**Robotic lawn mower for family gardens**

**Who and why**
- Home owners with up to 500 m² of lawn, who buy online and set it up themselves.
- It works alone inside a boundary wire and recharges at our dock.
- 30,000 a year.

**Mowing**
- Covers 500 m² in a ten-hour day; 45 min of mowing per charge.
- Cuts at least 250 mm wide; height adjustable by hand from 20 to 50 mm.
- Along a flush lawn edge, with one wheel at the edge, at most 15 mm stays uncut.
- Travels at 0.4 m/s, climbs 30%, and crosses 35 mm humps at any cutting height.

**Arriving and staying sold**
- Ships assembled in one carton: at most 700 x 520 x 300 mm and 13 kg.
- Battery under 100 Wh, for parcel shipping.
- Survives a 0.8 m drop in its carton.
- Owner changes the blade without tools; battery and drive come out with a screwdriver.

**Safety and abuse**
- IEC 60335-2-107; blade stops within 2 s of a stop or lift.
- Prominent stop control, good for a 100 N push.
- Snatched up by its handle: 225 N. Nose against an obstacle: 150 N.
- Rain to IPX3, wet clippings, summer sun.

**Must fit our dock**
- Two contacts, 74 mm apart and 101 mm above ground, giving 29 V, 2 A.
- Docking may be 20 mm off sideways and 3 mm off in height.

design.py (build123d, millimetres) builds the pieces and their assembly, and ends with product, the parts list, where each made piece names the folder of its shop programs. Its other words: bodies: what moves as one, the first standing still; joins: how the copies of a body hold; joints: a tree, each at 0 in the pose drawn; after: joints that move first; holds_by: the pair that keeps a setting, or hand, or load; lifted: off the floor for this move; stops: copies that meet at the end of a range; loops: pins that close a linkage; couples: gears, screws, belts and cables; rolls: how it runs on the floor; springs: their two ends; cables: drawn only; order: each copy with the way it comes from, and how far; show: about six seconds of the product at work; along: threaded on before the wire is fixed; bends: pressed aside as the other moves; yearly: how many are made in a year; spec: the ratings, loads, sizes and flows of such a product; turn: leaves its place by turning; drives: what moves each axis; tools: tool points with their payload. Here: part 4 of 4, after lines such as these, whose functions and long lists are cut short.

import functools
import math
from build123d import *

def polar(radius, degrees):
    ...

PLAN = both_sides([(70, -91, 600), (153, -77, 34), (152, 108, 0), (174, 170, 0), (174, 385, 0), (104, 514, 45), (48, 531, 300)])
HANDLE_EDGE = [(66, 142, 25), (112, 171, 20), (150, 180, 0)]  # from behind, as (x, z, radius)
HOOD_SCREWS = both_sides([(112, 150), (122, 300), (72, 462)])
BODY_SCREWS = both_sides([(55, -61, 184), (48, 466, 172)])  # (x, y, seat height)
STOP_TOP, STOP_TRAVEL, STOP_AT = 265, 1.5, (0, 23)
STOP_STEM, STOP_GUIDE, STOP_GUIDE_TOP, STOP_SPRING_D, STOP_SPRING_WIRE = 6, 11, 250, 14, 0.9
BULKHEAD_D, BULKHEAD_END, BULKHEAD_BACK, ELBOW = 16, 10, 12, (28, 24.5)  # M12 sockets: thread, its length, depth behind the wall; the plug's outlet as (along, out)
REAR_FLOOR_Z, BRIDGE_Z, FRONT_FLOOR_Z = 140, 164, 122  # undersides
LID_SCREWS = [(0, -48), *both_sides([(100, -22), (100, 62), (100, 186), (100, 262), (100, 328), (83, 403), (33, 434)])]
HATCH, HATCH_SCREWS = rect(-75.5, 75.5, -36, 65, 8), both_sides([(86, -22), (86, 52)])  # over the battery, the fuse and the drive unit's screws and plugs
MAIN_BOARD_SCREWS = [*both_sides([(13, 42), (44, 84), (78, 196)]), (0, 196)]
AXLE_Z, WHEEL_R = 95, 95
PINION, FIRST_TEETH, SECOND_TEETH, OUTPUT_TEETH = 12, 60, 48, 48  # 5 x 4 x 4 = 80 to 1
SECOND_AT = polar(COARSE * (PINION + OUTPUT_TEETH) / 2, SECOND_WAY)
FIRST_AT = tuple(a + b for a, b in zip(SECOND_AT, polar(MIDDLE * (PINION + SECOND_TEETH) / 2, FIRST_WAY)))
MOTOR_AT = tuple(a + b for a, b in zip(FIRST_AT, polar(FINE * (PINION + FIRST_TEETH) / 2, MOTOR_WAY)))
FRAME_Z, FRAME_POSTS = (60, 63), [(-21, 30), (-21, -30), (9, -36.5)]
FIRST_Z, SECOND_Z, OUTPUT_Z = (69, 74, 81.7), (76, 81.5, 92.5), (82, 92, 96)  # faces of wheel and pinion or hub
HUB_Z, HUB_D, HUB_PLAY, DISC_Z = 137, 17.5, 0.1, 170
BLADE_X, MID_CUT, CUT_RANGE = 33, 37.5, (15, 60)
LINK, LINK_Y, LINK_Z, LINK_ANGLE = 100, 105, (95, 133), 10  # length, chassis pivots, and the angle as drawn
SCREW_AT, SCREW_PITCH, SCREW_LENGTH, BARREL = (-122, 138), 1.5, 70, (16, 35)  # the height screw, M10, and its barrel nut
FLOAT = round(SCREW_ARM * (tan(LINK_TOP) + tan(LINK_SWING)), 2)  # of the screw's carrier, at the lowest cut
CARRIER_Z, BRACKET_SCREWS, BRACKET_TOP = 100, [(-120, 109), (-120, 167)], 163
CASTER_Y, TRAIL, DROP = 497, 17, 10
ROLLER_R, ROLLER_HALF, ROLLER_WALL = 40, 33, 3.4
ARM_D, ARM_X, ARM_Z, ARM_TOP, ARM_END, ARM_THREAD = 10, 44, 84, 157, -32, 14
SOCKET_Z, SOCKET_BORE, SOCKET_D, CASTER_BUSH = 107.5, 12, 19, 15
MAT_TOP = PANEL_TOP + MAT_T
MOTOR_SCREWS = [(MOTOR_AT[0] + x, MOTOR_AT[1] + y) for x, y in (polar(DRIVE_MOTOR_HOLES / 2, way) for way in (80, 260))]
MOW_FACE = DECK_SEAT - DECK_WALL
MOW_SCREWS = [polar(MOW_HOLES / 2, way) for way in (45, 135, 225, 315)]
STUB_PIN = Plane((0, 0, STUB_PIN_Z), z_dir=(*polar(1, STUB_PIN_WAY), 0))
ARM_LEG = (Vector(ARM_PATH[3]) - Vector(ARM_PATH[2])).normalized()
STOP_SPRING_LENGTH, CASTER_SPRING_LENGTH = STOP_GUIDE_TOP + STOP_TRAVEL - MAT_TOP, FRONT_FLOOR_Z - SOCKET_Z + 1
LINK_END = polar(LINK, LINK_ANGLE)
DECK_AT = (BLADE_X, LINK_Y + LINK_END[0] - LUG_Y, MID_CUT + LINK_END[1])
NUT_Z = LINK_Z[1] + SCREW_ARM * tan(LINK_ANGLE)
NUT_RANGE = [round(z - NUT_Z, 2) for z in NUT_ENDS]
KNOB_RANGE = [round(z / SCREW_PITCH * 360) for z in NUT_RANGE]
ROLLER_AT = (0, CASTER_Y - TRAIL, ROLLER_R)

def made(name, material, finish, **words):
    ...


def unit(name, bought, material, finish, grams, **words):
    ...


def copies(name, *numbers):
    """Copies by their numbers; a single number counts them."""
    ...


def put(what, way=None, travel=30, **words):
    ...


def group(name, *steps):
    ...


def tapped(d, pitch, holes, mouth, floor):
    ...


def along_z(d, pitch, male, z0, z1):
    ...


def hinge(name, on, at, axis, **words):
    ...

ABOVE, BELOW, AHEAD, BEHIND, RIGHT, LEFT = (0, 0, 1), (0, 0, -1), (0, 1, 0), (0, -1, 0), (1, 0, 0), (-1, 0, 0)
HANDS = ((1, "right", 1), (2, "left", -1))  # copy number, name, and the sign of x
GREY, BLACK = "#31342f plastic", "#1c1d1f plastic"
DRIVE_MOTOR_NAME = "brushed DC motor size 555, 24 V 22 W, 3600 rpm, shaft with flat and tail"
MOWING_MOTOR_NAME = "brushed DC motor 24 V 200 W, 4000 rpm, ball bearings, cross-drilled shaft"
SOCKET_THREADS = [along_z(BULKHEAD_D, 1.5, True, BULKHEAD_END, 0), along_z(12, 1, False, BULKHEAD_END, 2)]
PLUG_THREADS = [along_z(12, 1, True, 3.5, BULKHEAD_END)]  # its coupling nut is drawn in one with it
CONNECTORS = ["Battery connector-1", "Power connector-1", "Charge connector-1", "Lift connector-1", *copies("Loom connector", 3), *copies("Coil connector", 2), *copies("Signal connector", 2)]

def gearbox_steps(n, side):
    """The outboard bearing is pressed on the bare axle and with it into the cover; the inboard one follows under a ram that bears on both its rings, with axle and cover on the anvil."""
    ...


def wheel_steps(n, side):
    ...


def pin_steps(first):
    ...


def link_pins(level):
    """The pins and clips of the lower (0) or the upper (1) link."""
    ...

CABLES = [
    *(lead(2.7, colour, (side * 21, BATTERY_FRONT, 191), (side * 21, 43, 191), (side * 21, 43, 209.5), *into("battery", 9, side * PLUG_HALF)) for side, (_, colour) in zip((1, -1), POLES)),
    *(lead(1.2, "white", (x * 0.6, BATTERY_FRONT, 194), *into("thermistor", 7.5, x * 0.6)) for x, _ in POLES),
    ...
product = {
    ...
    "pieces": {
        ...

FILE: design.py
        **made("Battery cover", "PP-GF30", BLACK), **made("Battery gasket", "foam", "black foam"),
        **made("Rear cover", "PP", GREY), **made("Body", "PP", GREY), **made("Hood", "ASA", "#08492f plastic"), **made("Glazing", "PC", "#15171a plastic"),
        **made("Side cap", "ASA", BLACK), **made("Bumper", "PP", GREY), **made("Charging strip", "stainless steel 304", "stainless steel"),
        **made("Keypad", "silicone", "#55585c rubber"), **made("Stop key", "ASA", "#e2231a plastic"), **made("Stop spring", "stainless steel 304", "stainless steel"),
        **made("Rain electrode", "stainless steel 304", "stainless steel"),
        **made("Main board", "FR4", "green"), **made("Panel board", "FR4", "green"), **made("Odometer board", "FR4", "green"),
        **made("Drive housing", "PP-GF30", BLACK), **made("Gearbox cover", "PP-GF30", BLACK), **made("Gearbox gasket", "foam", "black foam"),
        **made("Gear frame", "PA6-GF30", BLACK),
        **made("Motor pinion", "sintered steel", "steel"), **made("First gear", "acetal (POM)", "white plastic"), **made("Second gear", "sintered steel", "steel"), **made("Output gear", "sintered steel", "steel"),
        **made("Axle", "stainless steel 303", "stainless steel"), **made("Wheel rim", "PP-GF30", BLACK), **made("Tyre", "TPE", "#222325 rubber"), **made("Wheel cover", "ASA", "#2b2d2f plastic"),
        **made("Upper link", "PA6-GF30", BLACK), **made("Lower link", "PA6-GF30", BLACK), **made("Link pin", "cold-heading steel C10C", "zinc steel"),
        **made("Deck", "PP", BLACK), **made("Motor plate", "aluminium 5052-H32", "black paint"),
        **made("Motor cup", "PP-GF30", BLACK), **made("Screw bracket", "PA6-GF30", BLACK), **made("Screw carrier", "PA6-GF30", BLACK), **made("Height knob", "PP", BLACK),
        **made("Blade", "steel C45", "zinc steel"), **made("Blade hub", "PA6-GF30", BLACK), **made("Hub cap", "PA6-GF30", BLACK), **made("Latch", "acetal (POM)", "#d8d6cc plastic"), **made("Blade stub", "sintered steel", "zinc steel"),
        **made("Caster arm", "steel C45", "zinc steel", threads=[{"male": True, "d": ARM_D, "pitch": 1.5, "from": [ARM_END, -TRAIL, ROLLER_R], "to": [ARM_END + ARM_THREAD, -TRAIL, ROLLER_R]}]),
        **made("Roller half", "PP-GF30", BLACK), **made("Caster spring", "stainless steel 304", "stainless steel"),
        **{f"{name} screw": {"bought": "TAPPING 3.9x13"} for name in ("Lid", "Battery cover", "Rear cover", "Body", "Hood", "Glazing", "Bumper", "Drive", "Gearbox", "Frame", "Bracket", "Hub")}, "Cup screw": {"bought": "TAPPING 3.9x16"},
        **{f"{name} screw": {"bought": "TAPPING 2.9x9.5"} for name in ("Board", "Coil", "Sensor", "Panel", "Stop")},
        "Motor screw": {"bought": "ISO7045 M3x6"}, "Mower screw": {"bought": "ISO7380 M5x10"}, "Wheel screw": {"bought": "ISO4762 M6x16"},  # all three with a thread-locking patch
        "Height screw": {"bought": "ISO4017 M10x70"}, "Collar washer": {"bought": "ISO7089 M10"}, "Knob nut": {"bought": "ISO4035 M10"}, "Collar nut": {"bought": "ISO7040 M10"}, "Roller nut": {"bought": "ISO7040 M10"},
        "End nut": {"bought": "ISO7040 M10"}, "Drag ring": {"bought": "ORING 10x2"}, "Sealing washer": {"bought": "NYLON M4"},
        **unit("Axle bearing outer", "ball bearing 6001-2RS", "steel", "steel", 15), **unit("Axle bearing inner", "ball bearing 6001-2RS", "steel", "steel", 7),
        **unit("Roller bearing outer", "ball bearing 6000-2RS", "steel", "steel", 13), **unit("Roller bearing inner", "ball bearing 6000-2RS", "steel", "steel", 6),
        **unit("Gear bush", "oil-filled plain bush 4 x 7 x 16", "sintered bronze", "bronze", 2.8),
        "Gear pin": {"bought": "ISO2338 4x40"}, "Axle clip": {"bought": "DIN6799 9"}, "Link clip": {"bought": "DIN6799 5"}, "Spigot seal": {"bought": "ORING 19x2"}, "Socket seal": {"bought": "ORING 16x1.5"},
        "Lift magnet": {"bought": "MAGNET 8x3"}, **unit("Main switch", "sealed rocker switch IP67, 30 V DC 3 A, for a cut-out of 19 x 12.7, with potted leads", "PA6", "black plastic", 6),
        **unit("Stop washer", "wide washer DIN 9021 3.2 x 9", "stainless steel 304", "stainless steel", 0.35), **unit("Wheel washer", "wide washer DIN 9021 6.4 x 18", "stainless steel 304", "stainless steel", 2.8),
        **unit("Thrust washer", "wide washer DIN 9021 10.5 x 30", "stainless steel 304", "stainless steel", 12), **unit("Roller shim", "shim washer 10 x 15 x 1", "stainless steel 304", "stainless steel", 0.8),
        **unit("Roller spacer", "spacer sleeve 10.2 x 14 x 20", "aluminium 6061-T6", "aluminium", 4),
        **{name: {"bought": "spring pin ISO 8752 3 x 16", "material": "stainless spring steel 301", "finish": "stainless steel", "grams": 0.55} for name in ("Spring pin", "Stub pin")},
        **unit("Caster bush", "flanged plain bush 10.3 x 12 x 15, a loose running fit on 10", "acetal (POM)", "#3a3a3a plastic", 0.9),
        **unit("Grommet", "slit membrane grommet 6.6 x 10 x 3", "rubber EPDM", "black rubber", 0.6), **unit("Loom grommet", "slit membrane grommet 6.6 x 20 x 3", "rubber EPDM", "black rubber", 2.4),
        **unit("Mower socket", "M12 panel socket IP67, L-coded, 4 x 16 A, rear mounting, with leads", "brass C360", "nickel", 16, threads=SOCKET_THREADS),
        **unit("Panel socket", "M12 panel socket IP67, A-coded, 8 x 2 A, rear mounting, with leads", "brass C360", "nickel", 14, threads=SOCKET_THREADS),
        **unit("Mower plug", "M12 angled plug IP67, L-coded, 4 x 16 A, moulded on its lead", "PA6", "black plastic", 14, threads=PLUG_THREADS),
        **unit("Panel plug", "M12 angled plug IP67, A-coded, 8 x 2 A, moulded on its lead", "PA6", "black plastic", 12, threads=PLUG_THREADS),
        **unit("Socket nut", "thin lock nut M16 x 1.5, 19 across flats", "brass C360", "nickel", 2.8, threads=[along_z(BULKHEAD_D, 1.5, False, 3, 0)]),
        **unit("Height nut", "barrel nut M10, 16 x 35", "steel", "zinc steel", 46, threads=tapped(10, SCREW_PITCH, [(0, 0)], -BARREL[0] / 2, BARREL[0] / 2)),
        **unit("Axle seal", "radial lip seal 15 x 28 x 7", "rubber NBR", "black rubber", 4), **unit("Vent", "weld-on acoustic vent membrane on a PP carrier, 19 across", "PP", "white plastic", 0.1),
        **unit("Rain contact", "spring-loaded contact pin for a plated hole, 3 across, 5 high when free, 1.5 of stroke", "brass C360", "gold", 0.15),
        **unit("Slinger", "V-ring seal VS-8", "rubber NBR", "black rubber", 0.4),
        **unit("Drive motor", DRIVE_MOTOR_NAME, "steel", "zinc steel", 150, threads=tapped(3, 0.5, [(x - MOTOR_AT[0], y - MOTOR_AT[1]) for x, y in MOTOR_SCREWS], FRAME_Z[0], FRAME_Z[0] - 4.2)),
        **unit("Drive rotor", DRIVE_MOTOR_NAME, "steel", "steel", 80), **unit("Odometer magnet", "four-pole ring magnet 14 x 3.175 x 3", "ferrite", "dark grey", 2),
        **unit("Mowing motor", MOWING_MOTOR_NAME, "steel", "black paint", 800, threads=tapped(5, 0.8, MOW_SCREWS, MOW_FACE, MOW_FACE + 9)), **unit("Mowing rotor", MOWING_MOTOR_NAME, "steel", "steel", 600),
        **unit("Battery", "LiFePO4 battery pack 25.6 V 3.2 Ah, 8 cells, for peaks of 20 A, with protection board and thermistor", "PVC", "#2456a6 plastic", 800),
        **unit("Wire coil", "pick-up coil 100 mH on ferrite, 12 x 20, bobbin with eye", "ferrite", "copper", 9), **unit("Lift sensor", "potted Hall switch 3.3 V, 20 mT", "PA6", "black plastic", 3),
        # each header is drawn in one with its plug
        **unit("Battery connector", "XT60 header and plug, 2 ways, 30 A", "PA6", "yellow plastic", 7), **unit("Power connector", "XT60 header and plug, 2 ways, 30 A", "PA6", "yellow plastic", 7),
        **unit("Charge connector", "JST VH header and plug, 2 ways, 10 A", "PA6", "white plastic", 1.4), **unit("Signal connector", "JST XH header and plug, 2 ways, 3 A", "PA6", "white plastic", 0.5),
        **unit("Loom connector", "JST XH header and plug, 6 ways, 3 A", "PA6", "white plastic", 1.2), **unit("Coil connector", "JST XH header and plug, 2 ways", "PA6", "white plastic", 0.5),
        **unit("Lift connector", "JST XH header and plug, 3 ways", "PA6", "white plastic", 0.7),
    },
    "bodies": {
        "frame": ["Chassis-1"],
        **{f"{hand} wheel": [f"{name}-{n}" for name in ("Axle", "Output gear", "Axle clip", "Wheel rim", "Tyre", "Wheel washer", "Wheel screw", "Wheel cover")] + copies("Axle bearing inner", 2 * n - 1, 2 * n) for n, hand, _ in HANDS},
        **{f"{hand} second gear": [f"Second gear-{n}", f"Gear bush-{n}"] for n, hand, _ in HANDS}, **{f"{hand} first gear": [f"First gear-{n}"] for n, hand, _ in HANDS},
        **{f"{hand} rotor": [f"Drive rotor-{n}", f"Motor pinion-{n}", f"Odometer magnet-{n}"] for n, hand, _ in HANDS},
        "upper link": ["Upper link-1", *link_pins(1)], "lower link": ["Lower link-1", *link_pins(0)],
        "deck": ["Deck-1", "Motor plate-1", "Motor cup-1", "Mowing motor-1", "Grommet-2", *copies("Cup screw", 4), *copies("Mower screw", 4)],
        "blade": ["Mowing rotor-1", "Slinger-1", "Blade stub-1", "Stub pin-1", "Blade hub-1", "Latch-1", "Latch-2", "Blade-1", "Hub cap-1", "Hub screw-1"],
        "float": ["Screw carrier-1"],
        "height": ["Height screw-1", "Height knob-1", "Knob nut-1", "Drag ring-1", "Collar washer-1", "Collar nut-1", "End nut-1"], "height nut": ["Height nut-1"],
        "caster": ["Caster arm-1", "Thrust washer-1", "Lift magnet-1", "Roller spacer-1", "Roller nut-1", *copies("Spring pin", 3), *copies("Roller shim", 2), *copies("Roller bearing inner", 2)],
        "roller": [*copies("Roller half", 2), *copies("Roller bearing outer", 2)],
        "stop": ["Stop key-1", "Stop washer-1", "Stop screw-1"],
    },
    "joins": [
        ["Main switch-1", "Rear cover-1", "press"],  # it snaps in by its own two wings, which are not drawn
        ["Side cap-1", "Body-1", "snap"], ["Battery pad-1", "Battery-1", "glue"], ["Vent-1", "Lid-1", "weld"],
        ["Stub pin-1", "Mowing rotor-1", "press"], ["Stub pin-1", "Blade stub-1", "press"], ["Blade hub-1", "Blade-1", "press"],
        ["Slinger-1", "Mowing rotor-1", "press"], ["Lift magnet-1", "Caster arm-1", "glue"], ["Roller half-1", "Roller half-2", "weld"],
        ["Knob nut-1", "Height screw-1", "glue"],  # thread locker: the knob creeps under the nut, and the drag ring would then wind it up
        *([f"{name}-{n}", other, how] for n in (1, 2) for name, other, how in (
            ("Charging strip", "Bumper-1", "snap"), ("Rain electrode", "Glazing-1", "glue"), ("Gear bush", f"Second gear-{n}", "press"), ("Caster bush", "Chassis-1", "press"), ("Latch", "Blade stub-1", "snap"),
            ("Odometer board", f"Drive motor-{n}", "solder"), ("Odometer magnet", f"Drive rotor-{n}", "glue"), ("Motor pinion", f"Drive rotor-{n}", "glue"), ("Axle seal", f"Gearbox cover-{n}", "press"),
            ("Rain contact", "Panel board-1", "solder"), ("Tyre", f"Wheel rim-{n}", "overmould"), ("Wheel cover", f"Wheel rim-{n}", "snap"), ("Roller bearing outer", f"Roller half-{n}", "press"))),
        *([f"{name}-{k}", f"{other}-{(k + 1) // 2}", "press"] for k in (1, 2, 3, 4) for name, other in (("Axle bearing outer", "Gearbox cover"), ("Axle bearing inner", "Axle"), ("Gear pin", "Gear frame"))),
        *([pin, "Caster arm-1", "press"] for pin in copies("Spring pin", 3)),
        *([pin, f"{name} link-1", "press"] for level, name in enumerate(("Lower", "Upper")) for pin in link_pins(level)[:4]),
        *([plug, "Main board-1", "solder"] for plug in CONNECTORS),
    ],
    "joints": [
        *(hinge(f"{hand} {name}", "frame", (side * z, at[0], AXLE_Z + side * at[1]), LEFT) for _, hand, side in HANDS
          for name, at, z in (("wheel", (0, 0), HUB_Z), ("second gear", SECOND_AT, SECOND_Z[1]), ("first gear", FIRST_AT, FIRST_Z[1]), ("rotor", MOTOR_AT, FRAME_Z[0]))),
        hinge("upper link", "frame", (0, LINK_Y, LINK_Z[1]), RIGHT),
        hinge("lower link", "frame", (0, LINK_Y, LINK_Z[0]), RIGHT), hinge("deck", "upper link", (BLADE_X, LINK_Y + LINK_END[0], LINK_Z[1] + LINK_END[1]), RIGHT),
        hinge("blade", "deck", DECK_AT, BELOW),
        {**hinge("float", "frame", (*SCREW_AT, CARRIER_Z), ABOVE), "type": "slide", "range": [0, FLOAT], "after": {"height": KNOB_RANGE[0]}, "holds_by": "load"},  # a hump lifts the deck three times as far, and its weight brings it back
        hinge("height", "float", (*SCREW_AT, CARRIER_Z), BELOW, range=KNOB_RANGE, after={"float": 0}, holds_by=["Drag ring-1", "Screw carrier-1"]),
        {**hinge("height nut", "float", (*SCREW_AT, NUT_Z), ABOVE), "type": "slide", "range": NUT_RANGE},
        {**hinge("caster", "frame", (0, CASTER_Y, SOCKET_Z), ABOVE), "type": "turn-slide", "range": {"slide": [-DROP, 0], "turn": [-180, 180]}, "lifted": True},  # it swivels without end
        hinge("roller", "caster", ROLLER_AT, LEFT),
        {**hinge("stop", "frame", (*STOP_AT, STOP_GUIDE_TOP), ABOVE), "type": "slide", "range": [-STOP_TRAVEL, 0]},
    ],
    "loops": [{"between": ["deck", "lower link"], "at": [BLADE_X, LINK_Y + LINK_END[0], LINK_Z[0] + LINK_END[1]], "axis": list(RIGHT)},
              {"between": ["upper link", "height nut"], "type": "slot", "at": [*SCREW_AT, NUT_Z], "axis": list(RIGHT), "along": [0, *polar(1, LINK_ANGLE)]}],
    "couples": [{"follows": f"{hand} {follows}", "drive": f"{hand} {drive}", "ratio": -teeth / PINION, "between": [f"{pinion}-{n}", f"{wheel}-{n}"]} for n, hand, _ in HANDS for follows, drive, teeth, pinion, wheel in (
        ("second gear", "wheel", OUTPUT_TEETH, "Second gear", "Output gear"), ("first gear", "second gear", SECOND_TEETH, "First gear", "Second gear"), ("rotor", "first gear", FIRST_TEETH, "Motor pinion", "First gear"))]
    + [{"follows": "height nut", "drive": "height", "ratio": SCREW_PITCH / 360, "between": ["Height nut-1", "Height screw-1"]}],
    "stops": [{"joint": "height nut", "at": NUT_RANGE[0], "between": ["Height nut-1", "Screw carrier-1"]}, {"joint": "height nut", "at": NUT_RANGE[1], "between": ["Height nut-1", "End nut-1"]},
              {"joint": "float", "at": 0, "between": ["Screw carrier-1", "Screw bracket-1"]}, {"joint": "float", "at": FLOAT, "between": ["Upper link-1", "Chassis-1"]},
              {"joint": "stop", "at": 0, "between": ["Stop washer-1", "Body-1"]}, {"joint": "stop", "at": -STOP_TRAVEL, "between": ["Stop key-1", "Body-1"]},
              {"joint": "caster.slide", "at": 0, "between": ["Thrust washer-1", "Caster bush-1"]}, {"joint": "caster.slide", "at": -DROP, "between": ["Spring pin-2", "Caster bush-2"]}],
    "springs": [{"copy": "Stop spring-1", "from": ["frame", [*STOP_AT, MAT_TOP]], "to": ["stop", [*STOP_AT, MAT_TOP + STOP_SPRING_LENGTH]]},
                {"copy": "Caster spring-1", "from": ["frame", [0, CASTER_Y, FRONT_FLOOR_Z]], "to": ["caster", [0, CASTER_Y, SOCKET_Z - 1]]}],
    "bends": [["Keypad-1", "Stop key-1"]],
    "drives": [*({"joint": f"{hand} wheel", "by": [f"Drive motor-{n}", f"Drive rotor-{n}"], "rated": 3.5, "peak": 6, "speed": 270} for n, hand, _ in HANDS),
               {"joint": "blade", "by": ["Mowing motor-1", "Mowing rotor-1"], "rated": 0.48, "peak": 0.8, "speed": 20400}],
    "tools": [{"on": "Blade-1", "at": list(DECK_AT), "payload_kg": 0}],
    "rolls": {"along": list(AHEAD), "wheels": [["right wheel", "Tyre-1"], ["left wheel", "Tyre-2"], ["roller", "Roller half-1", "Roller half-2"]]},
    "cables": CABLES,
    "order": [
        put("Chassis-1"), put("Caster bush-1", BELOW), put("Caster bush-2", ABOVE), put(copies("Loom grommet", 2), ABOVE), put("Grommet-1", BEHIND), put(copies("Wire coil", 2), ABOVE, 70), put(copies("Coil screw", 2), ABOVE, 60),
        put("Socket seal-1", ABOVE), put("Mower socket-1", ABOVE), put("Socket nut-1", BELOW),
        group("drive unit", put("Drive housing-1"), *(step for n, _, side in HANDS for step in (
            gearbox_steps(n, side), put(f"@gearbox {n}", (side, 0, 0), 110), put(copies("Gearbox screw", *range(4 * n - 3, 4 * n + 1)), (side, 0, 0), 20))), put(copies("Spigot seal", 2), ABOVE, 12)),
        put("@drive unit", BELOW, 40), put(copies("Sealing washer", 4), ABOVE, 50), put(copies("Drive screw", 4), ABOVE, 50),
        group("main board", put("Main board-1"), put(CONNECTORS, ABOVE, 10)),
        put("@main board", ABOVE, 40), put(copies("Board screw", len(MAIN_BOARD_SCREWS)), ABOVE),
        group("rear cover", put("Rear cover-1"), put("Main switch-1", BEHIND)), put("@rear cover", BEHIND, 80), put(copies("Rear cover screw", 2), BEHIND),
        group("caster", put("Caster arm-1"), put("Spring pin-1", LEFT, 20), put("Spring pin-3", tuple(ARM_LEG), 20), put("Roller shim-1", LEFT, 60),
              group("roller", put("Roller half-1"), put("Roller half-2", LEFT), put(["Roller bearing outer-1", "Roller bearing inner-1"], RIGHT), put("Roller spacer-1", LEFT, 50),
                    put(["Roller bearing outer-2", "Roller bearing inner-2"], LEFT)),
              put("@roller", LEFT, 75), put("Roller shim-2", LEFT), put("Roller nut-1", LEFT), put("Thrust washer-1", ABOVE, 60), put("Caster spring-1", ABOVE, 60), put("Lift magnet-1", ABOVE)),
        put("@caster", BELOW, 70), put("Spring pin-2", RIGHT, 20), put("Lift sensor-1", ABOVE), put("Sensor screw-1", ABOVE),
        put("Lid seal-1", ABOVE, 40), group("lid", put("Lid-1"), put("Socket seal-2", BELOW), put("Panel socket-1", BELOW), put("Socket nut-2", ABOVE), put("Vent-1", ABOVE)), put("@lid", ABOVE, 40), put(copies("Lid screw", len(LID_SCREWS)), ABOVE),
        put("Battery-1", ABOVE, 70), put("Battery pad-1", ABOVE), put("Battery gasket-1", ABOVE), put("Battery cover-1", ABOVE, 40), put(copies("Battery cover screw", len(HATCH_SCREWS)), ABOVE),
        group("deck", put("Deck-1"),
              group("mowing motor", put(["Mowing motor-1", "Mowing rotor-1"]), put("Motor plate-1", BELOW), put(copies("Mower screw", 4), BELOW), put("Slinger-1", BELOW), put("Blade stub-1", BELOW), put("Stub pin-1", tuple(STUB_PIN.z_dir), 20)),
              put("@mowing motor", BELOW, 140), group("cup", put("Motor cup-1"), put("Grommet-2", LEFT)), put("@cup", ABOVE, 100), put(copies("Cup screw", 4), BELOW),
              put(["Upper link-1", "Lower link-1"], BEHIND, 40), *pin_steps(5), put("Height nut-1", LEFT, 40)),
        put("@deck", BELOW, 170), *pin_steps(1), put("Mower plug-1", path=[[0, 0, -43], [-120, 0, 0]]),
        group("adjuster", put("Screw bracket-1"), put("Screw carrier-1", ABOVE, 70),
              group("knob", put("Height knob-1"), put("Height screw-1", BELOW, 125), put("Knob nut-1", ABOVE, 75), put("Drag ring-1", ABOVE, 75)),
              put("@knob", BELOW, 70), put("Collar washer-1", ABOVE, 65), put("Collar nut-1", ABOVE, 65)),
        put("@adjuster", BELOW, 130), put(copies("Bracket screw", 2), BELOW, 70), put("End nut-1", ABOVE, 35),
        group("body", put("Body-1"), put("Side cap-1", LEFT), put("Loom grommet-3", ABOVE),
              group("panel board", put("Panel board-1"), put(copies("Rain contact", 2), ABOVE, 10)), put("@panel board", ABOVE, 40), put(copies("Panel screw", 2), ABOVE), put("Keypad-1", ABOVE),
              put("Stop spring-1", ABOVE, 40), put("Stop key-1", ABOVE, 45), put("Stop washer-1", BELOW), put("Stop screw-1", BELOW),
              group("glazing", put("Glazing-1"), put(copies("Rain electrode", 2), ABOVE, 20)), put("@glazing", ABOVE, 45), put(copies("Glazing screw", 4), BELOW),
              put("Hood-1", ABOVE, 190), put(copies("Hood screw", len(HOOD_SCREWS)), BELOW)),
        put("Panel plug-1", ABOVE, 12), put("@body", ABOVE, 200), put(copies("Body screw", len(BODY_SCREWS)), BELOW, 60),
        group("bumper", put("Bumper-1"), put(copies("Charging strip", 2), AHEAD, 20)), put("@bumper", AHEAD, 60), put(copies("Bumper screw", 2), BELOW),
        *(step for n, _, side in HANDS for step in wheel_steps(n, side)),
        group("blade", put("Blade hub-1"), put("Latch-1", RIGHT), put("Latch-2", LEFT), put("Blade-1", BELOW), put("Hub cap-1", BELOW), put("Hub screw-1", BELOW)), put("@blade", BELOW, 50),
    ],
    "show": [
        {"move": {"height": -2400, "float": 0}, "seconds": 1.5},
        {"move": {"roll": 250, "blade": 1080, "float": 8}, "seconds": 1.25, "steady": True},
        {"move": {"roll": 500, "blade": 2160, "float": 0}, "seconds": 1.25, "steady": True},
        {"move": {"caster.turn": 90, "blade": 2880}, "seconds": 0.8, "steady": True},
        {"move": {"caster.turn": 0, "roll": 0, "blade": 4320}, "seconds": 1.5, "steady": True},
        {"move": {"stop": -STOP_TRAVEL}, "seconds": 0.4},
    ],
    "spec": {
        "size": [460, 630, None], "grams": 11400, "volts": 25.6, "watts": 80, "run_hours": 0.75,  # watts: the mean draw while mowing
        "ip": 3,  # IPX3
        "loads": [{"on": "Deck-1", "newtons": 112, "way": list(ABOVE)},  # floated right up, and grounded there with its whole weight
                  {"on": "Body-1", "newtons": 225, "way": list(ABOVE), "at": [0, PLAN[0][1] + 3, HANDLE_EDGE[0][1]]},  # snatched up by the handle
                  {"on": "Bumper-1", "newtons": 150, "way": list(BEHIND)}, {"on": "Stop key-1", "newtons": 100, "way": list(BELOW)},
                  {"joint": "height", "newton_metres": 2}, *({"joint": f"{hand} wheel", "newton_metres": 6} for _, hand, _ in HANDS)],
    },
}
